Dear design office,

We run the teaching workshop of a technical university, where students study stair-climbing mobility aids. For this we need a small four-legged research chassis with a driven wheel on each leg. It rolls over flat floors and steps onto stairs. It carries instruments, never people.

We expect two a year. We will repair them ourselves on plain lathes and milling machines, and we have nothing that cuts gears. The budget is in the middle: sound bearings and drives, but no luxury.

The payload is 5 kg, fixed to a VESA 75 pattern (four M4 on a 75 mm square). With it on board, any one wheel must rise at least 200 mm while the other three carry the machine. In its normal stance it has to fit on our 1.2 m square stair landing. Two people carry it, so please stay under 28 kg without payload.

On a level floor we want 0.35 m/s, in any direction, without turning the body first. It must drive up a 15 degree ramp and stand still on it.

When power fails or someone hits the emergency stop, it must keep its posture and not roll away. A short between two stop wires must not defeat the stop. Students hit hard, so allow for 400 N on the button. They also set things down roughly: a 20 mm drop onto the wheels, in the normal stance, must not reach the drives as a hard blow.

It runs on 24 V from its own battery, for half an hour of mixed work. The payload's computer takes up to 2.5 A at 24 V and sends commands over RS-232. It must stay on when the stop is pressed. All use is indoors and dry.

Kind regards,
The teaching workshop

**Design reasoning**

**Standing on three wheels**

I take 21 kg for the chassis, so 26 kg with payload, or 255 N. The hard case is one wheel in the air. With four legs fixed on the diagonals, the line between the raised leg's two neighbours runs through the middle of the body. The centre of mass then sits on the tipping line, however large I make the machine. So each leg gets an upright swing axis at its frame corner, 187 mm from the middle. In the normal stance the wheel is 225 mm from that axis. Swinging both neighbours 30° toward the raised leg moves the tipping line out by 225 × sin 30° = 113 mm. I allow 60° each way.

A level lift axis follows, 94 mm out from the swing axis. The wheel's centre lies 281 mm from it. In the normal stance, with the leg 45° down, the wheel's centre is 249 mm below the lift axis. With the leg 25° up it is 38 mm above, so the wheel can rise 287 mm. The 1.2 m landing limits the leg from the other side.

Level legs set the torque. With the neighbours swung 30°, each carries about 38% of the weight, 96 N, on a lever of 269 mm: 26 N m. The leg's own weight takes some off, and I use 25 N m as the load case.

**A wheel that leans with its leg**

A parallelogram leg would keep the wheel upright, but it needs a second link and more pivots on every leg. I use a single arm and let the wheel lean. In the normal stance, with its motor inboard, the axle leans 48°, where a disc wheel would run on its edge. A 100 mm ball rolls at any such lean. The steering axis passes through its centre and turns 120° each way. A reversible wheel needs only 180° in all, so it can drive off in any direction.

The price is rolling radius: 50 × cos 48° = 33 mm. At 125 rpm that gives 0.44 m/s.

The wheel motor lies in a 32 mm aluminium sleeve that is also the axle. The hub runs on it in a 6806 and a 6805, and a coupling with two flats drives it with 0.1 mm of play, so the wheel's load goes through the bearings and not the gearhead's shaft. The tread is a cast sleeve of polyurethane rubber that pulls off when worn.

**Holding posture without power**

Planetary heads straight on the joints would run backwards under the weight, so twelve axes would need brakes. I put single-start worms after small planetary heads instead. The lead angles are 4.8° for swing and lift and 4.4° for steering, and these pairs should hold by themselves. They waste more than half the power, which I accept. The wheels must roll freely, so only they get spring-applied brakes.

- Lift: 0.026 N m × 139 × 0.7 × 32 × 0.4 = 32 N m, against 25. The current limit stops it at 40, or at 33 from rest, where the worm passes only a third of the power.
- Swing: the same motor at 53:1 gives 12 N m. On the ramp a level leg takes 16.5 N × 0.36 m = 6 N m.
- Steering: a 9 W motor gives 2.3 N m. Scrubbing a braked wheel in the normal stance takes 0.7 × 100 N × 23 mm = 1.6 N m.
- Wheel: 0.026 × 66 × 0.7 = 1.2 N m. The ramp asks 16.5 N × 50 mm = 0.83 N m.

At 32 N m the lift tooth force is 32 / 0.0241 = 1.33 kN. The sector overhangs its bearings, so the near one sees 1.33 × 62.5 / 45 = 1.85 kN, or 2.0 kN with the separating force. A 6202, with a static rating of 3.75 kN, goes there; a 6902 is enough in the far cheek, which sees 1.42 × 17.5 / 45 = 0.55 kN against about 2.2 kN.

The worms are C45 with hardened flanks, the wheels phosphor bronze. With no gear-cutting machine, the teeth are cut gap by gap on a turned, throated blank. Swing and lift need only part of a turn, so they get half wheels, all eight alike.

**A knee for rough landings**

A rigid leg would send every landing into the worm teeth. I split the arm at a knee and put a coil-over damper on top. The spring, 56 N/mm with 3 mm of preload, works on a 40 mm lever and takes 0.5 × 56 × (15² − 3²) = 6.0 J over its 12 mm stroke. A 20 mm drop in the normal stance brings 64 N × (20 + 45) mm = 4.2 J to each leg. But the knee closes only if the wheel can move outward. The floor contact lies 107 mm beyond the knee pin and 263 mm below it, so sideways grip above 107 / 263 = 0.41 holds the knee open. The damper closes fully only at about 33 N m of lift load, so the 25 N m case leaves travel.

**Frame, supply and stop**

Four 172 mm lengths of 25 × 50 profile join four milled corner housings into a 280 mm square. A welded frame would need machining afterwards to true the bearing seats; here each seat is bored in a part small enough for a plain mill. At two robots a year nothing but the tread justifies a mould. Structural parts are milled from 6061, shafts turned from C45, sheet parts laser-cut from 5052. Bearing play in the joints and worm drives is set with shims, so lengths there need no fine tolerance.

Sixteen bought controllers hang in four racks on the deck, each facing the leg it serves. The payload plate stands between them on 60 mm posts. Leg cables pass through clips beside the hip, follow the thigh and keep a loop at the steering head.

The battery is 25.2 V and 5 Ah, behind a 35 A breaker. Two relays in series cut the drives. One stop contact breaks the plus side of the first coil, the other the minus side of the second, so a short between them blows the coils' fuse and drops both. The payload socket is fed from ahead of the relays, through a 24 V converter on the power board and a 3 A fuse. The button's bracket sees 400 N × 45 mm = 18 N m at the rail. That pulls 18 / 0.0345 = 520 N on its two upper M4 screws together.

**Assembly and service**

On the bench each corner first takes one rail, because one rail screw is reached through the empty worm bore, and then its swing drive, while a straight driver still reaches the drive's screws. Then the four corners are joined, and hips, thighs, steering heads and wheels follow outward. Deck, racks, stop bracket and payload plate come last. A loaded rack comes off whole, with two screws from under the deck.

**Check against the brief**

- Two a year, repaired on plain machines: met for plain milled and turned shapes; the worm wheels' tooth gaps need a CNC mill, and hardening, grinding, springs, sheet parts, treads and boards go outside. So each robot comes with finished spare worms, half wheels and steering gears. Cost: not costed; bought parts and outside work have to be priced against your middle budget.
- 5 kg on VESA 75: met, with four M4 clinch nuts on the 75 mm square. Each carries 12 N, 25 mm in from its post, which stresses the 2 mm plate by under 10 MPa.
- Wheel rise of 200 mm: met, 287 mm less a few millimetres of spring sag. A full stair climb is to be tested.
- 1.2 m landing: met, about 1.03 m across the steering heads.
- Under 28 kg: about 21 kg by estimate, without the changes named below; to be weighed.
- 0.35 m/s: met in the normal stance, 0.44 m/s. With legs steeper than about 55° it falls below.
- Any direction: met, the steering turns 240° where 180° is needed.
- 15° ramp: met, 1.2 N m against 0.83; the brakes hold 0.03 × 66 = 2.0 N m.
- Posture without power: to be tested, also under vibration. The 4.8° worms hold as long as friction in the greased teeth stays above tan 4.8° × cos 20° = 0.08.
- Short between stop wires: met by the circuit; to be tested on the built boards.
- 400 N on the button: missed with level legs, where the two nearer lift joints see 212 N × 0.27 m = 57 N m, above their 40 N m limit. In the normal stance they see 30 N m. The screws hold by calculation; the bracket's feet need a proof load. The lift's worm pairs and the bearings of both lift and swing must grow to bear this blow, also with a wheel raised; their size and room have to be worked out. The hips get heavier, and swing and lift no longer share one half wheel.
- 20 mm drop: missed with the wheels braked or set across the legs, where grip locks the knee and the blow reaches the worms. With wheels free to roll outward the spring has the energy, 6.0 J against 4.2; to be tested. Each leg needs springing that still gives when the floor grips its wheel; where it fits in the leg is still open.
- Half an hour: 126 Wh allows an average of 250 W; to be tested.
- RS-232: wired from a 4-pole M8 socket to the control board; the link has yet to be tried on a built board. Payload supply: it stays on at a stop and its 3 A fuse covers 2.5 A. Straight from the battery its voltage would reach 29.4 V, so a converter for 2.5 × 24 = 60 W sits ahead of the fuse. It takes 18 to 36 V, and so holds 24 V from a full battery and from a nearly empty one at 7 × 3 = 21 V. At 90% efficiency it sheds about 7 W under the payload plate; to be tested with the computer at full load.
- Indoors and dry: suits the open boards and worms, which have no seal against water.

Some weak spots remain. Lift turns at 12°/s, so a full raise takes about 6 s. At the 40 N m limit the 6202 has a static safety of only 1.5. The lift flanks see an estimated 380 MPa at 25 N m, where the bronze bears 450. At the 40 N m limit that becomes 380 × √1.6 = 480 MPa, so the lift controllers allow a peak for 2 s at most. Then they fall back to the rated 32 N m, which gives 380 × √1.28 = 430 MPa. The 480 exceeds what the bronze bears, and 430 is too close for an estimate, so the larger lift pairs must lower both and then pass a wear test. With very steep legs, scrubbing a braked wheel needs up to 0.7 × 100 N × 45 mm = 3.1 N m, more than the steering's rated torque but less than its 5 N m peak; how long the motor bears that has to be worked out. The large worm pairs run open in grease and can pinch fingers, so the robot is lifted by its rails with the main switch off. Each pair needs a guard that keeps fingers out over the joint's whole travel; its clearance to the leg has to be worked out.

**Open worms, hard landings and a hard-hit button**

The model below still lacks the guards and springing that grip can't lock, and has the weaker hips. No robot leaves before all three are put right.

design.py (build123d, millimetres) builds the pieces and their assembly, and ends with product, the parts list, where each made piece names the folder of its shop programs. Part 1 of 4:

FILE: design.py
"""Wheel-legged research chassis: four legs, each with swing, lift, steering and wheel drives and a sprung knee."""

from collections import defaultdict
from functools import cache
from math import acos, asin, atan2, cos, degrees, hypot, pi, radians, sin, sqrt, tan
from typing import NamedTuple

from build123d import *


# ---------------------------------------------------------------- shop standards
LEAD = 0.3  # lead-in on seats, spigots and shaft ends
PITCH = {2: 0.4, 2.5: 0.45, 3: 0.5, 4: 0.7, 5: 0.8, 6: 1.0}
CLEAR = {2: 2.4, 2.5: 2.9, 3: 3.4, 4: 4.5, 5: 5.5}
COUNTERBORE = {2: 4.3, 2.5: 5, 3: 6, 4: 7.5, 5: 9}
DOWEL_D, DOWEL_L = 4, 12
# Of two pins in a joint face one is a diamond pin, which takes up 0.04 of error in their distance
DIAMOND_D, DIAMOND_L, DIAMOND_LAND, DIAMOND_ANGLE = DOWEL_D - 0.02, 6.5, 1, 30
P6 = 0.02  # on the diamond pin's shank, which is pressed into an H7 hole
SLIP = 0.03  # off a pin that slides in a reamed hole
K5 = 0.006  # on a journal that carries a bearing's inner ring
G6 = 0.01  # off a journal that slides through its bearings and hubs
N7 = 0.02  # off an aluminium seat that holds the outer ring of a joint's bearing; the worms' bearings slide in H7 bores
SHIM_T, PLATE_SHIM_T = 0.2, 0.5  # each pair of bearings has shims, chosen up to 0.1 thicker or thinner for 0.05 of end play
SHIMS = {"Joint shim": (15, 18), "Spindle shim": (10, 16)}
BEARINGS = {"688": (8, 16, 5), "708": (8, 22, 7), "71900": (10, 22, 6), "6000": (10, 26, 8), "6902": (15, 28, 7), "6202": (15, 35, 11), "6805": (25, 37, 7),
            "6806": (30, 42, 7)}
P_CLIP_W, P_CLIP_T, P_CLIP_FOOT, P_CLIP_TAP, SMALL_LOOP, LARGE_LOOP = 8, 1, 4, 7, 8, 10  # nylon cable clips on M3 screws


class Holes(NamedTuple):
    """Like holes whose mouths lie in one plane; they go in against its normal."""
    plane: Plane
    spots: list
    d: float
    depth: float


class Turned(NamedTuple):
    """A stepped contour along z: where it starts, (diameter, end) for each step, and the blend at the foot of high shoulders."""
    start: float
    steps: list
    blend: float = 0


class WormPair(NamedTuple):
    """A single-start right-hand worm and its throated wheel."""
    module: float
    teeth: int
    worm_d: float
    face: float
    centres: float
    backlash: float = 0.12

    @property
    def helix(self):
        return degrees(asin(self.module / self.worm_d))

    @property
    def lead(self):
        return pi * self.module / cos(radians(self.helix))

    @property
    def wheel_d(self):
        return self.teeth * self.lead / pi

    @property
    def wheel_tip(self):
        return round(self.wheel_d + 3 * self.module, 1)

    @property
    def throat(self):
        """From the worm's axis to the tips of the wheel's teeth."""
        return self.worm_d / 2 - self.module

    @property
    def throat_floor(self):
        """From the worm's axis to their roots."""
        return self.worm_d / 2 + 1.25 * self.module

    @property
    def worm_tip(self):
        return self.worm_d + 2 * self.module

    @property
    def worm_root(self):
        return self.worm_d - 2.5 * self.module


class Gearmotor(NamedTuple):
    head_d: float
    head_l: float
    motor_d: float
    motor_l: float
    pilot_d: float
    shaft_d: float
    shaft_l: float
    screw: float
    screws: list
    key: tuple = ()
    brake_l: float = 0

    @property
    def end(self):
        return -self.head_l - self.motor_l - self.brake_l


def polar(r, angle):
    return r * cos(radians(angle)), r * sin(radians(angle))


def ring_of(d, count, first=0):
    return [polar(d / 2, first + 360 * k / count) for k in range(count)]


def corners(x, y):
    return [(x, y), (-x, y), (-x, -y), (x, -y)]


def above(z):
    return Plane.XY.offset(z)


def below(z):
    """Looking up: x stays, y is turned round."""
    return Plane((0, 0, z), (1, 0, 0), (0, 0, -1))


def flank(y, way):
    """A side face that looks along y (way 1) or against it (way -1); x stays, and its second axis is -way * z."""
    return Plane((0, y, 0), (1, 0, 0), (0, way, 0))


def turned_over(spots):
    return [(x, -y) for x, y in spots]


# ---------------------------------------------------------------- pose
ENCODER_ROLL = -45  # the front lift encoder leans away from the knee's spring
# heading of the corner, side of the lift motor (1: the leg's left), swing, lift (down), steering from motor outboard, roll of the lift encoder
LEGS = {
    "right": (0, 1, -23, 39, 200, 0),
    "rear": (90, -1, 0, 45, 180, 0),
    "left": (180, 1, 24, 49, 167, 0),
    "front": (270, -1, 4, -14.5, 268, ENCODER_ROLL),
}
SWING_RANGE, LIFT_RANGE, STEER_RANGE = (-60, 60), (-25, 80), (60, 300)

# ---------------------------------------------------------------- drives
# Each wheel wraps about 70 degrees of its worm and has the flanks that the thread sweeps out, so two teeth bear along lines.
# Lift at 25 N m, by DIN 3996: 380 MPa on the flanks and 35 MPa of shear at the roots; the bronze bears 450 and 90.
BIG = WormPair(module=1.5, teeth=32, worm_d=18, face=12, centres=33.1)  # swing and lift; lead angle 4.8 degrees, holds by itself
SMALL = WormPair(module=1, teeth=30, worm_d=13, face=8, centres=21.55)  # steering; lead angle 4.4 degrees
# At the lift's current limit of 3.1 N m the gearhead's key bears 130 MPa on its flank and 47 MPa in shear; C45 yields at 430 and 250.
MOTOR_KEY, MOTOR_KEY_Z = (2, 12, 1.2, 1), 12  # DIN 6885 A: width, length, depth in the shaft, depth in the hub; its middle from the head's face
MOTOR_26 = Gearmotor(26, 28, 25, 47, 12, 6, 19, 2.5, ring_of(19, 4), MOTOR_KEY)  # face of a 26 mm planetary head: pilot 12, four M2.5 on 19
BRAKED_26 = MOTOR_26._replace(brake_l=14)
MOTOR_22 = Gearmotor(22, 18, 21, 35, 10, 4, 18, 2, ring_of(17, 3, 90))  # face of a 22 mm planetary head: pilot 10, three M2 on 17
SHAFT_FLAT, PILOT_L, MOTOR_TAP, MOTOR_SEAM = 0.5, 1.5, 6, 0.6
CARRIER_Z, CARRIER_D, CARRIER_T = -10, 12, 2  # inside a gearhead, the planet carrier holds the output shaft lengthwise
ENCODER_W, ENCODER_UP, ENCODER_L = 26, 24, 17
MOTOR_PLUG, MOTOR_END_SCREWS = (8, 5, 5), ring_of(16, 2) + ring_of(16, 2, ENCODER_ROLL)
ENCODER_HEADS = Holes(below(-ENCODER_L), MOTOR_END_SCREWS[:2], COUNTERBORE[2], 5)
PLATE, PLATE_T, PLATE_R, COVER_T = 30, 6, 3, 5
PLATE_SCREWS = corners(11.5, 11.5)
# Along a worm, z runs from the motor to the far end, with 0 at the mesh.
# Its near bearing stands out of the housing, and centres the shim and the motor plate that set its end play.
WORM_FACE, WORM_SEAT, WORM_END, BEARING_OUT = -34, 16, 23, 1
WORM_THREAD, WORM_NECK_D, CENTRE_D = 11, 12.6, 2.5
WORM_START, WORM_RELIEF_D, KNOCK_OUT_D, KNOCK_OUTS = WORM_FACE - BEARING_OUT, 15, 3, ring_of(18.6, 2, 90)
WORM = Turned(WORM_START, [(10 + K5, WORM_START + 6), (WORM_NECK_D, -WORM_THREAD), (BIG.worm_tip, WORM_THREAD), (11, WORM_SEAT), (8 - G6, WORM_END)], 0.8)
WORM_SOCKET = Holes(below(WORM_START), [(0, 0)], MOTOR_26.shaft_d, 15)
RUN_OUT_D = 3  # a blind keyway ends in a cross hole, where the chips break off
WORM_RUN_OUT = Holes(Plane.YZ.offset(WORM_NECK_D / 2), [(0, WORM_START + 13)], RUN_OUT_D, WORM_NECK_D / 2)
WORM_CORE = WORM_SOCKET._replace(d=WORM_SOCKET.d - 0.2, depth=44)  # lightening
STEER_FACE, STEER_END, STEER_THREAD, STEER_SET_SCREW = -27, 25, 9, -18.5
STEER_START, STEER_NECK_D, STEER_RELIEF_D = STEER_FACE - BEARING_OUT, 10.3, 11.6
STEER_WORM = Turned(STEER_START, [(8 + K5, STEER_START + 5), (STEER_NECK_D, -STEER_THREAD), (SMALL.worm_tip, STEER_THREAD), (STEER_NECK_D, STEER_END - 5),
                                  (8 - G6, STEER_END)])
STEER_SOCKET = Holes(below(STEER_START), [(0, 0)], MOTOR_22.shaft_d, 14)
STEER_SET = Holes(Plane((STEER_NECK_D / 2, 0, STEER_SET_SCREW), z_dir=(1, 0, 0)), [(0, 0)], 2.5, 3.9)
SECTOR_ROOM, SECTOR_BACK, SECTOR_CUT, SECTOR_ANGLE, SECTOR_GAPS = 27.5, 19, -2, 135, 18
SECTOR_CIRCLE, SECTOR_PIN_ANGLE = 29, 90
SECTOR_SCREWS, SECTOR_PIN = ring_of(SECTOR_CIRCLE, 6), ring_of(SECTOR_CIRCLE, 1, SECTOR_PIN_ANGLE)
JOINT_D, JOINT_BEARING_D, JOINT_BEARING_W = BEARINGS["6902"]
JOINT_SEAT = JOINT_BEARING_D - N7
SHOULDER_D, LIP_D = 19, 24
SECTOR_BORE, SECTOR_SPIGOT_D = Holes(above(BIG.face / 2), [(0, 0)], SHOULDER_D, BIG.face), SHOULDER_D - 0.02
SECTOR_HOLES = Holes(above(BIG.face / 2), SECTOR_SCREWS, CLEAR[3], BIG.face)
SECTOR_HEADS = Holes(above(BIG.face / 2), SECTOR_SCREWS, COUNTERBORE[3], 5.5)
SECTOR_DOWEL = Holes(above(BIG.face / 2), SECTOR_PIN, DOWEL_D, BIG.face)

# ---------------------------------------------------------------- angle sensors
CAP_W, CAP_H, CAP_FOOT_L, CAP_FOOT_T, CAP_R, CAP_BORE = 26, 20, 40, 3, 3, 22
CAP_SCREWS, SENSOR_SCREWS = [(17, 0), (-17, 0)], [(10, -10), (-10, 10)]
CAP_TAP, BOARD_T = 6, 1.6
NOSE_D, NOSE_H, MAGNET_D, MAGNET_H, MAGNET_SINK = 8, 15, 4, 3, 1  # the shaft's end inside the cap
CAP_HOLES = Holes(above(CAP_FOOT_T), CAP_SCREWS, CLEAR[2.5], CAP_FOOT_T)
CAP_TAPS = Holes(above(CAP_H), SENSOR_SCREWS, 2, 6)

# ---------------------------------------------------------------- frame
# A side of the frame: x along its rail, y outward, z from the rail's middle.
FRAME_HALF, RAIL_W, RAIL_H, RAIL_ENDS = 140, 25, 50, (-79, 93)
RAIL_Y = FRAME_HALF - RAIL_W / 2
RAIL_CORES = (-RAIL_W / 2, RAIL_W / 2)
SLOT_W, SLOT_LIP, SLOT_INNER, SLOT_DEPTH, SLOT_FLOOR = 6.2, 2, 12, 7, 6  # 25 mm series, slot 6
RAIL_TAP, RAIL_CORNER_D, RAIL_CORNERS = 14, 3.4, corners(9.2, 21.7)
SWING_AT = 132  # the swing axis, along both rails
DECK_Z, DECK_T = RAIL_H / 2, 2
DECK_SCREWS = [(-55, RAIL_Y), (55, RAIL_Y)]
DECK_CUTS, DECK_CUT, CUT_R = [(25, 114), (-58, 96)], 36, 5  # lightening under the controllers
LOOM_AT, LOOM, TIE_SLOT = (25, 104), (23, 4.2), (3, 7)  # the stop bracket's cables are tied flat to the deck under the rear rack
STOP_T, STOP_HALF, STOP_TOP, STOP_Y, STOP_WEB_Z = 2, 45, 122, (160, 210), 60
STOP_FOOT, STOP_FOOT_Z, STOP_FOOT_Y, STOP_WAIST_Z, STOP_RELIEF, STOP_GAP = 18, 22, 147, 45, (7, 6, 4), 0.5  # the relief of its corners: along y, z and x
STOP_AT, STOP_HOLE_D = (0, 185), 22.3  # the button's x and y on the top
# The bracket's web is the service panel: main switch, charging socket, and M8 sockets to IEC 61076-2-104 for the payload's data and supply
PANEL_X, PANEL_ROWS, SOCKET_HOLE_D, SOCKET_DEPTH = 28, (100, 72), 8.3, 13
PANEL_SOCKETS = {"Charging socket": (-PANEL_X, PANEL_ROWS[0]), "Command socket": (-PANEL_X, PANEL_ROWS[1]), "Payload socket": (PANEL_X, PANEL_ROWS[1])}
SWITCH_AT, SWITCH_BODY, SWITCH_TERMINALS, SWITCH_TERMINAL_L = (PANEL_X, PANEL_ROWS[0]), (18, 34, 32), [(-4, 10), (4, -10)], 8
SWITCH_NECK_D, SWITCH_NECK_L, SWITCH_FLAT, SWITCH_PLAY = 12, 10, 5.2, 0.1  # the flat keeps it from turning
STOP_SCREWS = corners(56, RAIL_W / 2)
# The payload lies between the racks, on a plate over the boards that has the VESA 75 holes
PAYLOAD_W, PAYLOAD_R, PAYLOAD_T, POST_H, POST_FLATS, POST_TAP = 128, 9, 2, 60, 8, 10
POSTS, PAYLOAD_NUTS, PAYLOAD_Z = ring_of(156, 4), ring_of(75 * sqrt(2), 4), DECK_Z + DECK_T + POST_H
DECK_WINDOW, DECK_WINDOW_AT, GROMMET_WALL = (39, 17), (50, 79), 1.5  # cable ways
POWER_BOARD, POWER_AT = (136, 78), (0, -29)
CONTROL_BOARD, CONTROL_AT = (70, 50), (0, 38)
CONVERTER, CONVERTER_AT = (50.8, 25.4, 11), (0, 12)  # on the power board, clear of its plugs and under the cables
POWER_PLUGS = {"battery": (-55, -20), "charger": (-52, 30), "outlet": (-51, -31), "stop": (-26, -33), "logic": (-1, -33), "right": (58, 18), "rear": (58, 6),
               "left": (58, -6), "front": (58, -18)}
CONTROL_PLUGS = {"logic": (-13.5, -20), "can out": (6, -20), "can in": (18, -20), "command": (22.5, -2), "right": (29, 0), "rear": (12, 19), "left": (-12, 19),
                 "front": (-29, 0)}
SENSOR_PLUG, PLUG_H = (0, 8), 6
BOARD_INSET, STANDOFF_H, STANDOFF_D, CLINCH_D = 4.5, 10, 4.2, 5.4
BATTERY = (136, 72, 40)
PAD, PAD_FITTED = (126, 62, 3), 2  # foam between deck and battery
TRAY_T, TRAY_FLANGE, TRAY_LIP, TRAY_CUT = 1.5, 18, 14, (104, 46)
TRAY_SCREWS = corners(45, 48)
SHEET_R = 2
RACK_T, RACK_Y, RACK_TOP = 2, (94, 149), 164
RACK_FLANGE, RACK_FLANGE_TOP, RACK_SHOULDER, RACK_FLANGE_FOOT = 28, 9, 120, 35
RACK_FOOT, RACK_FOOT_Y = 34, 139
RACK_CUT, RACK_CUT_AT = (32, 100), (120, 99)  # lightening between the controllers
RACK_SCREWS = [(-12, 104), (-27, 104)]  # from under the deck, so that a loaded rack comes off whole
CONTROLLER, CONTROLLER_Z, CONTROLLER_EAR, CONTROLLER_WALL = (80, 24, 130), 33, 9, 1.5
CONTROLLER_ROWS, CONTROLLER_BOLTS, CONTROLLER_STAGGER = (132.5, 107.5), (4, 126), 4  # each controller has two studs of its own
CONTROLLER_SCREWS, CONTROLLER_HOLE, CONTROLLER_SWITCH = (14, 112), (58, 112), (12, 14)  # heights of the cover's screws; x and z; x and length
SOCKET_Z, SOCKET_OUT, CAN_X, CAN_Y = {"supply": 24, "motor": 48, "encoder": 68, "signal": 96}, 3, (28, 56), -19.5
STRIP_POLES, STRIP_PITCH, STRIP_H, STRIP_T, STRIP_Z = 6, 10, 18, 14, RAIL_W / 2
STRIP_SCREWS = (-20, 20)
SPLICE, SPLICE_PITCH = (11, 13, 6), 6  # the small connector in the long pair of wires
SPLICE_AT = Pos(-90, 162, 137) * Rot(0, 0, 200) * Rot(25, 0, 0)

# The corner housing has the side's directions and its origin on the swing axis
CORNER_Z, CORNER_GAP, CORNER_NOSE = 27, 18, 21
CORNER_FACE = FRAME_HALF - SWING_AT
CORNER_RAIL_A, CORNER_RAIL_B, CORNER_CORE = RAIL_ENDS[1] - SWING_AT, -RAIL_ENDS[0] - SWING_AT, RAIL_Y - SWING_AT
CORNER_EAR, EAR_HALF = WORM_END + 3, 13
SWING_WORM_Z = 1 + BIG.face / 2 - CORNER_GAP
SWING_WORM = Plane((0, -BIG.centres, SWING_WORM_Z), (0, 1, 0), (1, 0, 0))
LID_SCREWS, LID_DOWELS = [(-33, 3), (-27, -41), (18, -38)], [(-28, -25), (7, -42)]
LID_T, RAIL_GRIP = CORNER_Z - CORNER_GAP, 3.5
CORNER_SEAT = Holes(above(-CORNER_GAP), [(0, 0)], JOINT_SEAT, JOINT_BEARING_W)
CORNER_TAPS = Holes(above(CORNER_GAP), LID_SCREWS, 4, 9)
CORNER_DOWELS = Holes(above(CORNER_GAP), LID_DOWELS, DOWEL_D, 7)
RAIL_A_HOLES = Holes(Plane((CORNER_RAIL_A, 0, 0), (0, -1, 0), (-1, 0, 0)), [(-CORNER_CORE, z) for z in RAIL_CORES], CLEAR[5], RAIL_GRIP)
RAIL_A_HEADS = Holes(Plane((-SECTOR_ROOM + 2, 0, 0), (0, 1, 0), (1, 0, 0)), [(CORNER_CORE, z) for z in RAIL_CORES], COUNTERBORE[5],
                     2 - SECTOR_ROOM - CORNER_RAIL_A - RAIL_GRIP)
RAIL_B_HOLES = Holes(flank(CORNER_RAIL_B, -1), [(CORNER_CORE, z) for z in RAIL_CORES], CLEAR[5], RAIL_GRIP)
RAIL_B_HEADS = Holes(flank(-SECTOR_ROOM + 2, 1), [(CORNER_CORE, z) for z in RAIL_CORES], COUNTERBORE[5], 2 - SECTOR_ROOM - CORNER_RAIL_B - RAIL_GRIP)
SWING_SENSOR = Plane((0, 0, CORNER_Z), (1, 1, 0), (0, 0, 1))
LID_SEAT = Holes(below(CORNER_GAP), [(0, 0)], JOINT_SEAT, JOINT_BEARING_W)
LID_RELIEF, LID_BORE = LID_SEAT._replace(d=CAP_BORE, depth=JOINT_BEARING_W + 0.4), LID_SEAT._replace(d=NOSE_D + 2, depth=LID_T)  # keeps grease from the sensor
LID_POCKET, LID_POCKET_AT, LID_SKIN = (24, 28), (-10, -31), 2.5  # lightening from below
LID_HOLES = Holes(above(CORNER_Z), LID_SCREWS, CLEAR[4], LID_T)
LID_HEADS = Holes(above(CORNER_Z), LID_SCREWS, COUNTERBORE[4], 4.3)
LID_PINS = Holes(below(CORNER_GAP), turned_over(LID_DOWELS), DOWEL_D, LID_T)
LID_TAPS = Holes(SWING_SENSOR, CAP_SCREWS, 2.5, LID_T)

# ---------------------------------------------------------------- hip: origin on the swing axis, x along the leg
LIFT_X, LIFT_Z = 94, -8
SWING_SEAT_D, SWING_COLLAR_Z = 16, (CORNER_GAP - SHIM_T - 1, CORNER_GAP - SHIM_T)  # the lower journal passes the yoke's bore with 1 mm to spare
KNUCKLE_R, KNUCKLE_Z = 18, (SWING_WORM_Z + BIG.face / 2, SWING_COLLAR_Z[0])
NECK_HALF, NECK_END, FLARE_END = 13, 33, 46
YOKE_HALF, YOKE_H, YOKE_TOP_STEP, YOKE_BOTTOM_STEP, CHEEK_R = 26, 25, 23, 28, 22
YOKE_SLOT_HALF, YOKE_SLOT_X = 16, LIFT_X - 29
YOKE_POCKET_X, YOKE_WALL, YOKE_POCKET_TOP = (32, 53), 4, 19.5  # lightening from below
BOX_X, BOX_Z, BOX_CHAMFER = (-41, -WORM_FACE), (-16, BIG.centres + PLATE / 2), 1
BOX_FIX_X, BOX_SCREWS_Z, BOX_DOWELS_Z = -35, (-2, 16), (-11, 26)
# Two clips on the lift housing's back and two on the free cheek carry the cables past the corner housing, outside the sweep of its ear
BOX_CLIPS_Z, YOKE_CLIPS_Z = (33, -10), (17, -20)
LIFT_WORM_Y = YOKE_HALF + PLATE / 2
# The overhung sector loads the 6202 beside it with 2.0 kN at the rated torque and 2.5 kN at the peak; its static rating is 3.75 kN
_, LIFT_BEARING_D, LIFT_BEARING_W = BEARINGS["6202"]
LIFT_SEAT_FLOOR, LIFT_BOSS_D, LIFT_LIP_D, LIFT_SHOULDER_D = 18, 43, 30, 20
LIFT_NEAR, LIFT_FAR = LIFT_SEAT_FLOOR + LIFT_BEARING_W, -LIFT_SEAT_FLOOR - JOINT_BEARING_W  # the outer faces of the two bearings
SWING_SET_ANGLE, SWING_SET_Z = 60, 9
SWING_SHAFT = Turned(-CORNER_GAP - JOINT_BEARING_W, [(JOINT_D + K5, 0.5 - CORNER_GAP), (SWING_SEAT_D - G6, SWING_COLLAR_Z[0]), (SHOULDER_D, SWING_COLLAR_Z[1]),
                                                     (JOINT_D - G6, CORNER_GAP + JOINT_BEARING_W), (NOSE_D, CORNER_Z + NOSE_H)])
SWING_CENTRE = Holes(below(SWING_SHAFT.start), [(0, 0)], 10, 45)
YOKE_BORE = Holes(above(KNUCKLE_Z[1]), [(0, 0)], SWING_SEAT_D, KNUCKLE_Z[1] + CORNER_GAP)  # on through the spigot that centres the sector
YOKE_TAPS = Holes(below(KNUCKLE_Z[0]), ring_of(SECTOR_CIRCLE, 3, SECTOR_ANGLE), 3, 7)
YOKE_DOWEL = Holes(below(KNUCKLE_Z[0]), ring_of(SECTOR_CIRCLE, 1, SECTOR_ANGLE + SECTOR_PIN_ANGLE), DOWEL_D, 7)
YOKE_SET = Holes(Plane((*polar(KNUCKLE_R, SWING_SET_ANGLE), SWING_SET_Z), z_dir=(*polar(1, SWING_SET_ANGLE), 0)), [(0, 0)], 4, KNUCKLE_R - SWING_SEAT_D / 2 + 0.5)
LIFT_FLANGE = (LIFT_WORM_Y - BIG.face / 2 - 5, LIFT_WORM_Y - BIG.face / 2)
LIFT_NUT_D, LIFT_NUT_PITCH = 12, 1
LIFT_SHAFT = Turned(-YOKE_HALF - NOSE_H, [(LIFT_NUT_D, LIFT_FAR - 1.5), (10.4, LIFT_FAR + 0.5), (JOINT_D - G6, LIFT_SEAT_FLOOR),
                                          (JOINT_D + K5, LIFT_NEAR), (LIFT_SHOULDER_D, LIFT_FLANGE[0]), (37, LIFT_FLANGE[1]),
                                          (SECTOR_SPIGOT_D, LIFT_FLANGE[1] + BIG.face), (JOINT_D, LIFT_WORM_Y + 10)])
LIFT_FLANGE_TAPS = Holes(above(LIFT_FLANGE[1]), SECTOR_SCREWS, 3, LIFT_FLANGE[1] - LIFT_FLANGE[0])
LIFT_FLANGE_DOWEL = LIFT_FLANGE_TAPS._replace(spots=SECTOR_PIN, d=DOWEL_D)
LIFT_CENTRE = Holes(above(LIFT_WORM_Y + 10), [(0, 0)], 8, 34)
LIFT_KEY, STEER_KEY = (5, 28, 3, 2.3), (3, 12, 1.8, 1.4)  # DIN 6885 A: width, length, depth in the shaft, depth in the hub

# ---------------------------------------------------------------- thigh, shank and damper: origin on the lift axis, x along the leg
THIGH_HALF, THIGH_ROOT_R, THIGH_TOP = 15, 19, 9
BALL_AT, HEAD_TILT = (268.5, -83), 17  # with the damper extended
HEAD_ON_THIGH = Pos(BALL_AT[0], 0, BALL_AT[1]) * Rot(0, -HEAD_TILT, 0)
# The knee lies near the line from the lift axis to the ball, so about four fifths of the lift worm's load pass through the spring
KNEE_AT, KNEE_R, THIGH_END_R, SEAM = (42, -8), 10, 34, 1
HUMP_X, HUMP_TOP = (0, 41), 47
EYE_AT, EYE_R, EYE_HALF, LUG_HALF = (54, 32), 8, 6, 11
FORK_X, FORK_HALF, FORK_TOP, HUMP_WALL = 16, 11, 6, 4  # the fork and the hump are hollow from below
BUSH_D, BUSH_L, BUSH_FLANGE = 12, THIGH_HALF - FORK_HALF, (18, 1)
TONGUE_HALF, TONGUE_WAIST, TONGUE_RAMP_X = FORK_HALF - BUSH_FLANGE[1] - 0.1, (68, -4), 75
SHANK_POCKET_X, SHANK_POCKET_HALF, SHANK_POCKET_TOP = (82, 155), 12, 5  # channel from below
LAP_X, LAP_Z, LAP_BOTTOM, LAP_CHAMFER, LAP_GAP = (160, 190), -3, -15, 3.5, 0.3  # the head's arm lies under the shank's end
LAP_SCREWS, LAP_DOWELS = [(166.5, 0), (181.5, 0)], [(174, -6), (174, 6)]
KNEE_PIN_D, DAMPER_PIN_D = 10, 6
TIE_X, TIE_W, TIE_T = 84, 3, 1
MOTOR_TIE_Z, MOTOR_TIE_TURN, MOTOR_TIE_APEX, SENSOR_TIE_Z, SENSOR_TIE_ROOM, SENSOR_TIE_TAIL = 39, 45, 22, 13, 2.6, 30
DAMPER_D, DAMPER_BODY_X, DAMPER_STROKE, DAMPER_PISTON = 24, (62, 124), 12, (72, 78)
# 56 N/mm on a lever of 40 mm (33 when closed): 1.7 N/mm at the wheel with a level leg, 8 at 45 degrees of lift.
# The stroke is 75 mm at the wheel of a level leg; it ends at 33 N m of lift, and takes 6 J.
SPRING_D, SPRING_WIRE, SPRING_COILS, SPRING_X, SPRING_FREE = 35, 5.3, 5.5, (29, 90), 64
KNOB_X = 17
LIFT_SPACER_L = LIFT_SEAT_FLOOR - THIGH_HALF - SHIM_T
THIGH_BORE = Holes(flank(-THIGH_HALF, -1), [(0, 0)], JOINT_D, 2 * THIGH_HALF)
THIGH_KNEE = Holes(flank(-THIGH_HALF, -1), [KNEE_AT], BUSH_D, 2 * THIGH_HALF)
THIGH_EYE = Holes(flank(-LUG_HALF, -1), [EYE_AT], DAMPER_PIN_D, 2 * LUG_HALF)
SHANK_KNEE = Holes(flank(-TONGUE_HALF, -1), [KNEE_AT], KNEE_PIN_D, 2 * TONGUE_HALF)
SHANK_SET = Holes(below(KNEE_AT[1] - KNEE_R), [(KNEE_AT[0], 0)], 4, KNEE_R - KNEE_PIN_D / 2 + 0.5)
SHANK_HOLES = Holes(above(THIGH_TOP), LAP_SCREWS, CLEAR[5], THIGH_TOP - LAP_Z)
SHANK_HEADS = Holes(above(THIGH_TOP), LAP_SCREWS, COUNTERBORE[5], 5.5)
SHANK_DOWELS = Holes(below(LAP_Z), LAP_DOWELS, DOWEL_D, 6)

# ---------------------------------------------------------------- steering head: origin in the ball's centre, z up the steering axis
HEAD_X, HEAD_HALF, HEAD_Z, HEAD_R = (-22, 20), 19, (77, 138), 3
ARM_HALF, ARM_ROOT_X = 10, -36
# Between a clip on the arm and one on the wheel bracket, 125 mm of the wheel's cables take up the steering, 13 mm or more off the tread
ARM_CLIP_AT, BRACKET_CLIP_ANGLE = (-41, 105), 60
LAP = Plane(HEAD_ON_THIGH.inverse() * Pos(0, 0, LAP_Z))  # the arm's upper face, with the thigh's x and y
HEAD_PIN_AT, WEB_HALF, HEAD_PIN_R = (-37, 131), 7, 7
STEER_Z, STEER_SKEW = 102, 25
STEER_WORM_PLANE = Plane((*polar(SMALL.centres, 90 - STEER_SKEW), STEER_Z), (*polar(1, 90 - STEER_SKEW), 0), (*polar(1, -STEER_SKEW), 0))
HEAD_ROOM_D, HEAD_ROOM_TOP, HEAD_LIP_D = 34, 126, 20
SPINDLE_D, SPINDLE_BEARING_D, SPINDLE_BEARING_W = BEARINGS["6000"]
SPINDLE_SEAT = SPINDLE_BEARING_D - N7
BASE_Z, BASE_SPIGOT = 72, 6
# The heads of the two front screws stand proud: the bracket's pin meets them 4 degrees past each end of the steering range
BASE_FRONT, BASE_REAR = [(15.5, 14.5), (15.5, -14.5)], [(-17.5, 14.5), (-17.5, -14.5)]
BASE_SCREWS = BASE_FRONT + BASE_REAR
HEAD_SEAT = Holes(above(HEAD_Z[1]), [(0, 0)], SPINDLE_SEAT, SPINDLE_BEARING_W)
HEAD_ROOM = Holes(below(HEAD_Z[0]), [(0, 0)], HEAD_ROOM_D, HEAD_ROOM_TOP - HEAD_Z[0])
HEAD_BASE_TAPS = Holes(below(HEAD_Z[0]), turned_over(BASE_SCREWS), 3, 8)
ARM_TAPS, ARM_DOWELS = Holes(LAP, LAP_SCREWS, 5, LAP_Z - LAP_BOTTOM), Holes(LAP, LAP_DOWELS, DOWEL_D, LAP_Z - LAP_BOTTOM)
GREASE_X, GREASE_DEPTH = 13, 12  # a screw shuts the grease hole, in the side away from the worm
HEAD_PIN = Holes(flank(-WEB_HALF, -1), [HEAD_PIN_AT], DAMPER_PIN_D, 2 * WEB_HALF)
BASE_SEAT = Holes(below(BASE_Z), [(0, 0)], SPINDLE_SEAT, SPINDLE_BEARING_W)
BASE_HOLES = Holes(below(BASE_Z), turned_over(BASE_SCREWS), CLEAR[3], HEAD_Z[0] - BASE_Z)
BASE_HEADS = Holes(below(BASE_Z), BASE_REAR, COUNTERBORE[3], 3)
GEAR_HUB_D, GEAR_HUB_L = 18, 6
GEAR_BORE = Holes(above(SMALL.face / 2 + GEAR_HUB_L), [(0, 0)], SPINDLE_D, SMALL.face + GEAR_HUB_L)
STEER_SPACER_D, STEER_SPACER_L = 14, STEER_Z - SMALL.face / 2 - BASE_Z - SPINDLE_BEARING_W - SHIM_T
STEER_KEY_Z = STEER_Z + GEAR_HUB_L / 2

# ---------------------------------------------------------------- wheel bracket: the head's origin, x toward the wheel motor
AXLE_RISE = 20
BRACKET_R, BRACKET_TOP, BRACKET_HALF, BRACKET_TAIL, BRACKET_END = (57, 67), 66, 20, 15, 24
AXLE = Plane((0, 0, 0), (0, 1, 0), (polar(1, AXLE_RISE)[0], 0, polar(1, AXLE_RISE)[1]))  # z toward the motor, y upward
SPINDLE_SCREWS, SPINDLE_NUT_D = ring_of(21, 4, 45), 8
SPINDLE = Turned(BRACKET_TOP - 4, [(SPINDLE_D - 0.02, BRACKET_TOP), (30, BASE_Z - 1), (STEER_SPACER_D + 1, BASE_Z),
                                   (SPINDLE_D + K5, BASE_Z + SPINDLE_BEARING_W), (SPINDLE_D - G6, HEAD_Z[1] - 1.5),
                                   (6.2, HEAD_Z[1] + 0.5), (SPINDLE_NUT_D, HEAD_Z[1] + NOSE_H)])
SPINDLE_TAPS = Holes(below(BRACKET_TOP), SPINDLE_SCREWS, 4, BASE_Z - 1 - BRACKET_TOP)
SLEEVE_D, SLEEVE_FLANGE_D, SLEEVE_FLANGE_T, SLEEVE_END, SLEEVE_SHELL = 32, 44, 4, 97, -3
SLEEVE_SCREWS = ring_of(38, 4, 45)
BRACKET_PILOT = Holes(below(BRACKET_R[0] - 1), [(0, 0)], SPINDLE_D, BRACKET_TOP - BRACKET_R[0] + 1)
BRACKET_HEADS = Holes(below(BRACKET_R[0] - 2), SPINDLE_SCREWS, COUNTERBORE[4], 4)
BRACKET_HOLES = Holes(below(BRACKET_R[0] + 2), SPINDLE_SCREWS, CLEAR[4], BRACKET_TOP - BRACKET_R[0] - 2)
STOP_PIN_L, STOP_PIN_TOP = 16, BASE_Z - 0.5
BRACKET_STOP = Holes(above(BRACKET_TOP), [(round(hypot(*BASE_FRONT[0]), 1), 0)], DOWEL_D, 15)
BRACKET_SEAT = Plane(AXLE.z_dir * BRACKET_R[0], AXLE.x_dir, -AXLE.z_dir)
BRACKET_RECESS = Holes(BRACKET_SEAT.offset(6), [(0, 0)], SLEEVE_FLANGE_D + 2, 6)
BRACKET_BORE = Holes(BRACKET_SEAT, [(0, 0)], SLEEVE_D, BRACKET_R[1] - BRACKET_R[0])
BRACKET_TAPS = Holes(BRACKET_SEAT, SLEEVE_SCREWS, 3, BRACKET_R[1] - BRACKET_R[0])

# ---------------------------------------------------------------- wheel: origin in the ball's centre, z along the axle toward the motor
BALL_R, COLLAR_R, BALL_FACE = 50, 33, 42
RING_GROOVES, GROOVE_W, GROOVE_DEPTH, GROOVE_DRAFT = (-31, -10, 13, 33), 5.5, 6, 5
SIPE_W, SIPE_DEPTH, SIPE_FROM_R = 2.5, 4.5, 29  # the four slanting sipes run in along the pull of a two-part mould
WHEEL_MOTOR_Z, INNER_BEARING_Z, OUTER_BEARING_Z, WHEEL_BEARING_W = -9, 33, -18, 7
SLEEVE = Turned(OUTER_BEARING_Z, [(25 - 0.005, OUTER_BEARING_Z + WHEEL_BEARING_W), (28.5, WHEEL_MOTOR_Z - 1), (29.5, INNER_BEARING_Z),
                                  (30 - 0.005, INNER_BEARING_Z + WHEEL_BEARING_W),
                                  (SLEEVE_D, BRACKET_R[0] - SLEEVE_FLANGE_T), (SLEEVE_FLANGE_D, BRACKET_R[0]), (SLEEVE_D - SLIP, SLEEVE_END)])
SLEEVE_BORE = Turned(OUTER_BEARING_Z, [(MOTOR_26.pilot_d + 0.05, WHEEL_MOTOR_Z), (MOTOR_26.head_d + 0.3, SLEEVE_END)])
SHELL_Z = WHEEL_MOTOR_Z - BRAKED_26.end - MOTOR_PLUG[2] - 1
SLEEVE_HOLES = Holes(below(BRACKET_R[0] - SLEEVE_FLANGE_T), SLEEVE_SCREWS, CLEAR[3], SLEEVE_FLANGE_T)
SLEEVE_MOTOR_HOLES = Holes(below(OUTER_BEARING_Z), MOTOR_26.screws, CLEAR[2.5], WHEEL_MOTOR_Z - OUTER_BEARING_Z)
RETAINER_D, RETAINER_BORE, RETAINER_T = 28.5, 13.6, 2
# The tread is stretched over the hub, whose barbed rib bites into it; four flats on the cap's flange key it
HUB_D, HUB_END, HUB_RIB_D, HUB_RIB_Z, TREAD_STRETCH = 50, -34, 52, (-31, -27, -25), 0.8  # the rib's ramp begins, its crest begins, it ends
HUB = Turned(HUB_END, [(HUB_D, 22), (54, BALL_FACE)])
HUB_CAP_FLANGE, HUB_CAP_FLATS = HUB_END - 5, 44
# The cap's dome lies inside the tread's lip, so that rubber meets the floor at every lift
HUB_CAP_D, CAP_RIM, CAP_CROWN, CAP_POLE, CAP_DOME_R, TREAD_LIP_R = 37, -43, -45.5, 6, 60, 20
HUB_BORE = Turned(HUB_END, [(37.5, OUTER_BEARING_Z), (37 - N7, OUTER_BEARING_Z + WHEEL_BEARING_W), (34, OUTER_BEARING_Z + WHEEL_BEARING_W + 3),
                            (45, INNER_BEARING_Z - 3), (40, INNER_BEARING_Z), (42 - N7, BALL_FACE)])
HUB_SCREWS = ring_of(43, 4, 45)
HUB_TAPS = Holes(below(HUB_END), HUB_SCREWS, 2.5, 8)
COUPLING_D, COUPLING_Z, COUPLING_FLATS, COUPLING_TANG = 13, (OUTER_BEARING_Z - 20, OUTER_BEARING_Z - 0.5), 8, 7
COUPLING_SOCKET = Holes(above(COUPLING_Z[1]), [(0, 0)], MOTOR_26.shaft_d, 10.5)
COUPLING_RUN_OUT = Holes(Plane.YZ.offset(COUPLING_D / 2), [(0, COUPLING_Z[1] - 9)], RUN_OUT_D, COUPLING_D / 2)
COUPLING_SET = Holes(Plane((-COUPLING_D / 2, 0, COUPLING_Z[1] - 5), z_dir=(-1, 0, 0)), [(0, 0)], 2.5, 4)  # opposite the key
CAP_FACE, CAP_SLOT = COUPLING_Z[0] + COUPLING_TANG - 0.5, (20, COUPLING_FLATS + 0.1)
HUB_CAP_HOLES = Holes(below(HUB_CAP_FLANGE), HUB_SCREWS, CLEAR[2.5], HUB_END - HUB_CAP_FLANGE)
HUB_CAP_HEADS = Holes(below(HUB_CAP_FLANGE), HUB_SCREWS, COUNTERBORE[2.5], 3)


# ================================================================ features
def drill(holes, lead=0):
    """Cuts plain holes in the part being built, with a lead-in at each mouth if one is asked for."""
    with Locations(holes.plane), Locations(*holes.spots):
        Cylinder(holes.d / 2, holes.depth, align=(Align.CENTER, Align.CENTER, Align.MAX), mode=Mode.SUBTRACT)
        if lead:
            Cone(holes.d / 2 - lead, holes.d / 2 + lead, 2 * lead, align=(Align.CENTER, Align.CENTER, Align.MAX), mode=Mode.SUBTRACT)


def core_of(holes):
    """What the tap drill makes under a blind thread."""
    return holes._replace(d=round(holes.d - PITCH[holes.d], 2), depth=holes.depth + 2 * PITCH[holes.d])


def tap(holes):
    """Cuts blind threads, drawn at their major diameter, and the core holes under them."""
    drill(holes)
    drill(core_of(holes))


def reamed(holes):
    """Cuts blind reamed holes, and the drilled run-out under them."""
    drill(holes, LEAD)
    drill(holes._replace(d=holes.d - 0.2, depth=holes.depth + 0.6))


def contour(turned, inside=False):
    """(r, z) along a stepped contour, with a lead-in on each corner that stands out."""
    way, z, points = -1 if inside else 1, turned.start, []
    radii = [d / 2 for d, _ in turned.steps]
    for k, (d, end) in enumerate(turned.steps):
        r = d / 2
        first, last = (not 0 <= n < len(radii) or way * (r - radii[n]) > 1.5 * LEAD for n in (k - 1, k + 1))
        foot, head = (turned.blend * (0 <= n < len(radii) and radii[n] - r > 3 * turned.blend) for n in (k - 1, k + 1))
        points += [(r - way * LEAD, z), (r, z + LEAD)] if first else [(r + foot, z), (r, z + foot)] if foot else [(r, z)]
        points += [(r, end - LEAD), (r - way * LEAD, end)] if last else [(r, end - head), (r + head, end)] if head else [(r, end)]
        z = end
    return points


def half_section(outside, bore=None):
    """The sketch that is revolved into a turned piece."""
    points = contour(outside)
    with BuildSketch(Plane.XZ) as sketch:
        Polygon(*points, *(contour(bore, inside=True)[::-1] if bore else [(0, points[-1][1]), (0, outside.start)]), align=None)
    return sketch.sketch


def bore_through(outside, d):
    return Turned(outside.start, [(d, outside.steps[-1][1])])


def tangent_point(point, centre, r, side):
    """Where a line from a point touches a circle; side 1 is the left one as seen from the point."""
    dx, dy = point[0] - centre[0], point[1] - centre[1]
    x, y = polar(r, degrees(atan2(dy, dx) - side * acos(r / hypot(dx, dy))))
    return centre[0] + x, centre[1] + y


def near(shapes, *points):
    """For each point, the vertex or edge that lies nearest."""
    return [shapes.sort_by_distance(point)[0] for point in points]


def gap_edge(pair, r, z, side):
    """The angle to which the worm's thread sweeps out a gap of its wheel, at that radius and that place across the face."""
    reach = acos(min(1, (pair.centres - sqrt(pair.throat_floor**2 - z**2)) / r))

    def swept(roll):
        below_axis = pair.centres - r * cos(roll)
        thread = (pair.lead / 2 + pair.backlash) / 2 - (hypot(below_axis, z) - pair.worm_d / 2) * tan(radians(20))
        return side * roll + (thread + side * (pair.lead * atan2(z, below_axis) / (2 * pi) - r * sin(roll))) / (pair.wheel_d / 2)

    return side * degrees(max(swept(reach * k / 40) for k in range(-40, 41)))


def tooth_gap(pair):
    """One gap, on +x, lofted across the face."""
    with BuildPart() as gap:
        for z in ((pair.face + 0.2) * k / 6 for k in range(-3, 4)):
            root = pair.centres - sqrt(pair.throat_floor**2 - z**2)
            radii = [root + 2.5 * pair.module * share for share in (0, 0.1, 0.25, 0.5, 0.75, 1)]
            left, right = ([polar(r, gap_edge(pair, r, z, side)) for r in radii] for side in (1, -1))
            with BuildSketch(above(z)):
                with BuildLine():
                    Spline(*right)
                    Line(right[-1], left[-1])
                    Spline(*left[::-1])
                    Line(left[0], right[0])
                make_face()
        loft()
    return gap.part


def gap_angles(pair, count):
    """So many gaps, half of them on each side of the tooth on +x."""
    return [(k - (count - 1) / 2) * 360 / pair.teeth for k in range(count)]


def worm_wheel(pair, gaps):
    with BuildPart() as wheel:
        with BuildSketch(Plane.XZ):
            Rectangle(pair.wheel_tip / 2, pair.face, align=(Align.MIN, Align.CENTER))
            with Locations((pair.centres, 0)):
                Circle(pair.throat, mode=Mode.SUBTRACT)
        revolve()
        gap = tooth_gap(pair)
        for angle in gap_angles(pair, gaps):
            add(gap, rotation=(0, 0, angle), mode=Mode.SUBTRACT)
    return wheel.part


def groove_floor(pair):
    return pair.lead / 2 - 2.5 * pair.module * tan(radians(20))


def worm_groove(pair):
    """One turn of the worm's groove; the crest passes +x at z = 0."""
    root, outer, floor = pair.worm_root / 2, pair.worm_tip / 2 + 0.2, groove_floor(pair) / 2
    mouth = floor + (outer - root) * tan(radians(20))
    with BuildPart() as turn:
        with BuildSketch(Plane.XZ):
            with Locations((0, pair.lead / 2)):
                Polygon((root, -floor), (outer, -mouth), (outer, mouth), (root, floor), align=None)
        with BuildLine():
            Helix(pair.lead, pair.lead, pair.worm_d / 2, center=(0, 0, pair.lead / 2))
        sweep(is_frenet=True)
    return turn.part


def worm_bore(plane, back):
    """The bore for a swing or lift worm and both its bearings, the relief for the far inner ring, the threads for the motor plate,
    and two holes in the housing's back through which the far outer ring is pushed out."""
    face = Plane(plane.origin + plane.z_dir * WORM_FACE, plane.x_dir, -plane.z_dir)
    bore = Holes(face, [(0, 0)], BEARINGS["708"][1], WORM_END - WORM_FACE)
    return (bore, Holes(face.offset(-bore.depth), [(0, 0)], WORM_RELIEF_D, 0.6), Holes(face, PLATE_SCREWS, 2.5, 7),
            Holes(plane.offset(back), KNOCK_OUTS, KNOCK_OUT_D, back - WORM_END))


def cut_worm_bore(plane, back):
    bore, relief, threads, knock_outs = worm_bore(plane, back)
    drill(bore, LEAD)
    drill(relief)
    tap(threads)
    drill(knock_outs)


def centre_hole(plane):
    with Locations(plane):
        Cone(0, CENTRE_D / 2, CENTRE_D / 2 / tan(radians(30)), align=(Align.CENTER, Align.CENTER, Align.MAX), mode=Mode.SUBTRACT)


def magnet_seat(plane):
    """Shallow, so that the steel takes little of the field, with the shaft's centre hole under it."""
    drill(Holes(plane, [(0, 0)], MAGNET_D + 0.1, MAGNET_SINK))
    centre_hole(plane.offset(-MAGNET_SINK))


def key_seat(key, shaft_d, z, way):
    """The pocket for a feather key, on the +x side of a shaft (way 1) or the -x side."""
    with BuildSketch(Plane((way * shaft_d / 2, 0, z), (0, 0, 1), (way, 0, 0))) as sketch:
        SlotOverall(key[1], key[0])
    return sketch.sketch


def keyed_socket(socket, run_out):
    """A reamed socket for a gearhead's shaft, with a keyway on +x from its mouth to the cross hole."""
    reamed(socket)
    drill(run_out)
    mouth = socket.plane.origin.Z
    with Locations((0, 0, (mouth + run_out.spots[0][1]) / 2)):
        Box(socket.d / 2 + MOTOR_KEY[3], MOTOR_KEY[0], abs(run_out.spots[0][1] - mouth), align=(Align.MIN, Align.CENTER, Align.CENTER), mode=Mode.SUBTRACT)


def clip_holes(at, toward, out, places=(0,)):
    """Threads for cable clips on a face that looks out; their loops lie toward one side of them."""
    return Holes(Plane(at, toward, out), [(0, along) for along in places], 3, P_CLIP_TAP)


def bent_section(points, thickness, plane):
    """The section of a bent sheet whose middle runs through the points."""
    with BuildSketch(plane) as sketch:
        with BuildLine():
            FilletPolyline(*points, radius=SHEET_R + thickness / 2)
            offset(amount=thickness / 2, side=Side.BOTH, kind=Kind.ARC)
        make_face()
        for end, before in ((points[0], points[1]), (points[-1], points[-2])):
            with Locations(Location(end, degrees(atan2(end[1] - before[1], end[0] - before[0])))):
                Rectangle(thickness, 2 * thickness, align=(Align.MIN, Align.CENTER), mode=Mode.SUBTRACT)
    return sketch.sketch


# ================================================================ frame
def rail_section():
    """Outline and hollows of the 25 x 50 profile, as (y, z) about its middle."""
    slot = [(-SLOT_W / 2, 0), (-SLOT_W / 2, SLOT_LIP), (-SLOT_INNER / 2, SLOT_LIP), (-SLOT_INNER / 2, SLOT_DEPTH - (SLOT_INNER - SLOT_FLOOR) / 2),
            (-SLOT_FLOOR / 2, SLOT_DEPTH)]
    slot += [(-along, deep) for along, deep in slot[::-1]]
    y, z, c = RAIL_W / 2, RAIL_H / 2, 1
    half = [(c - y, -z), *[(along, deep - z) for along, deep in slot], (y - c, -z), (y, c - z),
            *[(y - deep, core + along) for core in RAIL_CORES for along, deep in slot], (y, z - c)]
    void = [(3, -8.3), (7, -4.8), (10.8, -4.8), (10.8, 4.8), (7, 4.8), (3, 8.3)]
    return [points + [(-a, -b) for a, b in points] for points in (half, void)]


RAIL_TAPS = [Holes(Plane((x, 0, 0), (0, way, 0), (way, 0, 0)), [(0, z) for z in RAIL_CORES], 5, RAIL_TAP) for x, way in zip(RAIL_ENDS, (-1, 1))]


def make_rail():
    outline, void = rail_section()
    with BuildPart() as rail:
        with BuildSketch(Plane.YZ.offset(RAIL_ENDS[0])):
            Polygon(*outline, align=None)
            Polygon(*void, align=None, mode=Mode.SUBTRACT)
            with Locations(*[(0, z) for z in RAIL_CORES]):
                Circle(core_of(RAIL_TAPS[0]).d / 2, mode=Mode.SUBTRACT)
            with Locations(*RAIL_CORNERS):
                Circle(RAIL_CORNER_D / 2, mode=Mode.SUBTRACT)
        extrude(amount=RAIL_ENDS[1] - RAIL_ENDS[0])
        for holes in RAIL_TAPS:
            drill(holes)
    return rail.part

def corner_plan():
    """The outline of housing and lid: two rail faces, the motor face, the worm's ear and the nose round the swing axis."""
    ear, inner = -BIG.centres + EAR_HALF, CORNER_FACE - RAIL_W
    notch = sqrt((CORNER_NOSE + 4.5) ** 2 - (ear + 4.5) ** 2)
    on_nose = (notch * CORNER_NOSE / (CORNER_NOSE + 4.5), (ear + 4.5) * CORNER_NOSE / (CORNER_NOSE + 4.5))
    with BuildSketch() as sketch:
        with BuildLine():
            Polyline((0, CORNER_FACE), (CORNER_RAIL_A, CORNER_FACE), (CORNER_RAIL_A, inner), (WORM_FACE, inner), (WORM_FACE, -BIG.centres - PLATE / 2),
                     (inner, CORNER_RAIL_B),
                     (CORNER_FACE, CORNER_RAIL_B), (CORNER_EAR, ear - 2 * EAR_HALF), (CORNER_EAR, ear), (notch, ear))
            RadiusArc((notch, ear), on_nose, 4.5)
            Line(on_nose, (0, CORNER_FACE))
        make_face()
        Circle(CORNER_NOSE)
        fillet(near(sketch.vertices(), (-CORNER_NOSE, CORNER_FACE)), 6.5)
        fillet(near(sketch.vertices(), (CORNER_EAR, ear), (CORNER_EAR, ear - 2 * EAR_HALF)), 3)
    return sketch.sketch


def make_corner_housing():
    with BuildPart() as housing:
        with BuildSketch(above(-CORNER_Z)):
            add(corner_plan())
        extrude(amount=CORNER_Z + CORNER_GAP)
        with BuildSketch(above(-CORNER_GAP)):
            Circle(SECTOR_ROOM)
            Rectangle(2 * SECTOR_ROOM, SECTOR_ROOM, align=(Align.CENTER, Align.MIN))
        extrude(amount=2 * CORNER_GAP, mode=Mode.SUBTRACT)
        drill(CORNER_SEAT, LEAD)
        drill(CORNER_SEAT._replace(d=LIP_D, depth=LID_T))
        cut_worm_bore(SWING_WORM, CORNER_EAR)
        tap(CORNER_TAPS)
        reamed(CORNER_DOWELS)
        for holes in (RAIL_A_HOLES, RAIL_A_HEADS, RAIL_B_HOLES, RAIL_B_HEADS):
            drill(holes)
    return housing.part


def make_corner_lid():
    with BuildPart() as lid:
        with BuildSketch(above(CORNER_GAP)) as plan:
            add(corner_plan())
            fillet(near(plan.vertices(), (WORM_FACE, CORNER_FACE - RAIL_W)), 3.2)
        extrude(amount=LID_T)
        with BuildSketch(above(CORNER_GAP)):
            with Locations(LID_POCKET_AT):
                RectangleRounded(*LID_POCKET, CUT_R)
        extrude(amount=LID_T - LID_SKIN, mode=Mode.SUBTRACT)
        drill(LID_SEAT, LEAD)
        drill(LID_PINS, LEAD)
        for holes in (LID_RELIEF, LID_BORE, LID_HOLES, LID_HEADS, LID_TAPS):
            drill(holes)
    return lid.part


def board_holes(size):
    return corners(size[0] / 2 - BOARD_INSET, size[1] / 2 - BOARD_INSET)


STANDOFFS = [(at[0] + x, at[1] + y) for size, at in ((POWER_BOARD, POWER_AT), (CONTROL_BOARD, CONTROL_AT)) for x, y in board_holes(size)]


def make_deck():
    """Lies on the rails, between the corner lids."""
    with BuildPart() as deck:
        with BuildSketch() as plan:
            with PolarLocations(0, 4):
                Polygon((RAIL_ENDS[0] + 1, 0), (RAIL_ENDS[1] - 1, 0), (RAIL_ENDS[1] - 1, FRAME_HALF), (RAIL_ENDS[0] + 1, FRAME_HALF), align=None)
            fillet(plan.vertices(), 3)
            with PolarLocations(0, 4):
                with Locations(*DECK_SCREWS, *RACK_SCREWS):
                    Circle(CLEAR[4] / 2, mode=Mode.SUBTRACT)
                with Locations(DECK_WINDOW_AT):
                    SlotOverall(*DECK_WINDOW, mode=Mode.SUBTRACT)
                with Locations(DECK_CUTS[1]):
                    RectangleRounded(DECK_CUT, DECK_CUT, CUT_R, mode=Mode.SUBTRACT)
            with PolarLocations(0, 3, 90, 270), Locations(DECK_CUTS[0]):
                RectangleRounded(DECK_CUT, DECK_CUT, CUT_R, mode=Mode.SUBTRACT)
            with Locations(LOOM_AT), GridLocations(LOOM[0] + TIE_SLOT[0], 0, 2, 1):
                SlotOverall(*TIE_SLOT[::-1], rotation=90, mode=Mode.SUBTRACT)
            for spots, d in ((STANDOFFS, STANDOFF_D), (TRAY_SCREWS, CLINCH_D), (POSTS, CLEAR[4])):
                with Locations(*spots):
                    Circle(d / 2, mode=Mode.SUBTRACT)
        extrude(amount=DECK_T)
    return deck.part


def make_payload_plate():
    """Stands on its corner, so that the cables rise past its sides."""
    with BuildPart() as plate:
        with BuildSketch():
            RectangleRounded(PAYLOAD_W, PAYLOAD_W, PAYLOAD_R, rotation=45)
            for spots, d in ((POSTS, CLEAR[4]), (PAYLOAD_NUTS, CLINCH_D)):
                with Locations(*spots):
                    Circle(d / 2, mode=Mode.SUBTRACT)
        extrude(amount=PAYLOAD_T)
    return plate.part


STOP_NOTCH = (STOP_Y[1] - STOP_RELIEF[0], STOP_TOP - STOP_RELIEF[1])
STOP_CHEEK_TOP = STOP_TOP - STOP_T - STOP_GAP
STOP_SIDE = [(FRAME_HALF, -STOP_FOOT_Z), (STOP_Y[0], -STOP_FOOT_Z), (STOP_NOTCH[0], STOP_WEB_Z), (STOP_Y[1], STOP_WEB_Z), (STOP_Y[1], STOP_NOTCH[1]), STOP_NOTCH,
             (STOP_NOTCH[0], STOP_CHEEK_TOP), (STOP_Y[0], STOP_CHEEK_TOP), (STOP_Y[0], STOP_WAIST_Z), (STOP_FOOT_Y, STOP_FOOT_Z), (FRAME_HALF, STOP_FOOT_Z)]
STOP_HOLES = Holes(flank(FRAME_HALF + STOP_T, 1), STOP_SCREWS, CLEAR[4], STOP_T)


def switch_neck(play=0):
    """Round, with a flat on +x."""
    with BuildSketch() as sketch:
        Circle(SWITCH_NECK_D / 2 + play)
        with Locations((SWITCH_FLAT + play, 0)):
            Rectangle(SWITCH_NECK_D, SWITCH_NECK_D, align=(Align.MIN, Align.CENTER), mode=Mode.SUBTRACT)
    return sketch.sketch


def make_stop_bracket():
    """A web, two cheeks with feet on the rail, and a top that is folded over the cheeks."""
    foot, web, top = FRAME_HALF + STOP_T / 2, STOP_Y[1] - STOP_T / 2, STOP_TOP - STOP_T / 2
    half = [(STOP_HALF + STOP_FOOT, foot), (STOP_HALF, foot), (STOP_HALF, web)]
    with BuildPart() as bracket:
        extrude(bent_section(half + [(-x, y) for x, y in half[::-1]], STOP_T, above(-STOP_FOOT_Z)), amount=STOP_FOOT_Z + STOP_TOP)
        with BuildSketch(Plane.YZ):
            Polygon(*STOP_SIDE, align=None)
        extrude(amount=2 * STOP_HALF, both=True, mode=Mode.INTERSECT)
        extrude(bent_section([(web, STOP_NOTCH[1]), (web, top), (STOP_NOTCH[0], top)], STOP_T, Plane.YZ), amount=STOP_HALF - STOP_RELIEF[2], both=True)
        with BuildSketch(above(STOP_TOP)):
            with Locations((0, STOP_Y[0])):
                Rectangle(2 * STOP_HALF + STOP_T, STOP_NOTCH[0] - STOP_Y[0], align=(Align.CENTER, Align.MIN))
        extrude(amount=-STOP_T)
        drill(STOP_HOLES)
        drill(Holes(above(STOP_TOP), [STOP_AT], STOP_HOLE_D, STOP_T))
        with BuildSketch(flank(STOP_Y[1], -1)):
            with Locations(SWITCH_AT):
                add(switch_neck(SWITCH_PLAY))
            with Locations(*PANEL_SOCKETS.values()):
                Circle(SOCKET_HOLE_D / 2)
        extrude(amount=STOP_T, mode=Mode.SUBTRACT)
    return bracket.part


TRAY_HALF = (BATTERY[0] / 2 + SHEET_R + TRAY_T / 2, BATTERY[1] / 2 + SHEET_R + TRAY_T / 2)  # to the middle of the sheet
TRAY_FLOOR = -PAD_FITTED - BATTERY[2] - TRAY_T / 2
TRAY_LENGTH, TRAY_LIP_W = BATTERY[0] - 8, BATTERY[1] - 12


def make_battery_tray():
    """A hat section with a lip at each end; z = 0 is the deck's underside."""
    x, y = TRAY_HALF
    with BuildPart() as tray:
        hat = [(-y - TRAY_FLANGE, -TRAY_T / 2), (-y, -TRAY_T / 2), (-y, TRAY_FLOOR), (y, TRAY_FLOOR), (y, -TRAY_T / 2), (y + TRAY_FLANGE, -TRAY_T / 2)]
        extrude(bent_section(hat, TRAY_T, Plane.YZ), amount=TRAY_LENGTH / 2, both=True)
        lips = [(-x, TRAY_FLOOR + TRAY_LIP), (-x, TRAY_FLOOR), (x, TRAY_FLOOR), (x, TRAY_FLOOR + TRAY_LIP)]
        extrude(bent_section(lips, TRAY_T, Plane.XZ), amount=TRAY_LIP_W / 2, both=True)
        drill(Holes(above(0), TRAY_SCREWS, CLEAR[4], TRAY_T))
        with BuildSketch(above(TRAY_FLOOR)):
            RectangleRounded(*TRAY_CUT, CUT_R)
        extrude(amount=TRAY_T, both=True, mode=Mode.SUBTRACT)
    return tray.part


RACK_STUDS = [(y + way * CONTROLLER_STAGGER, CONTROLLER_Z + z) for y in CONTROLLER_ROWS for way in (1, -1) for z in CONTROLLER_BOLTS]
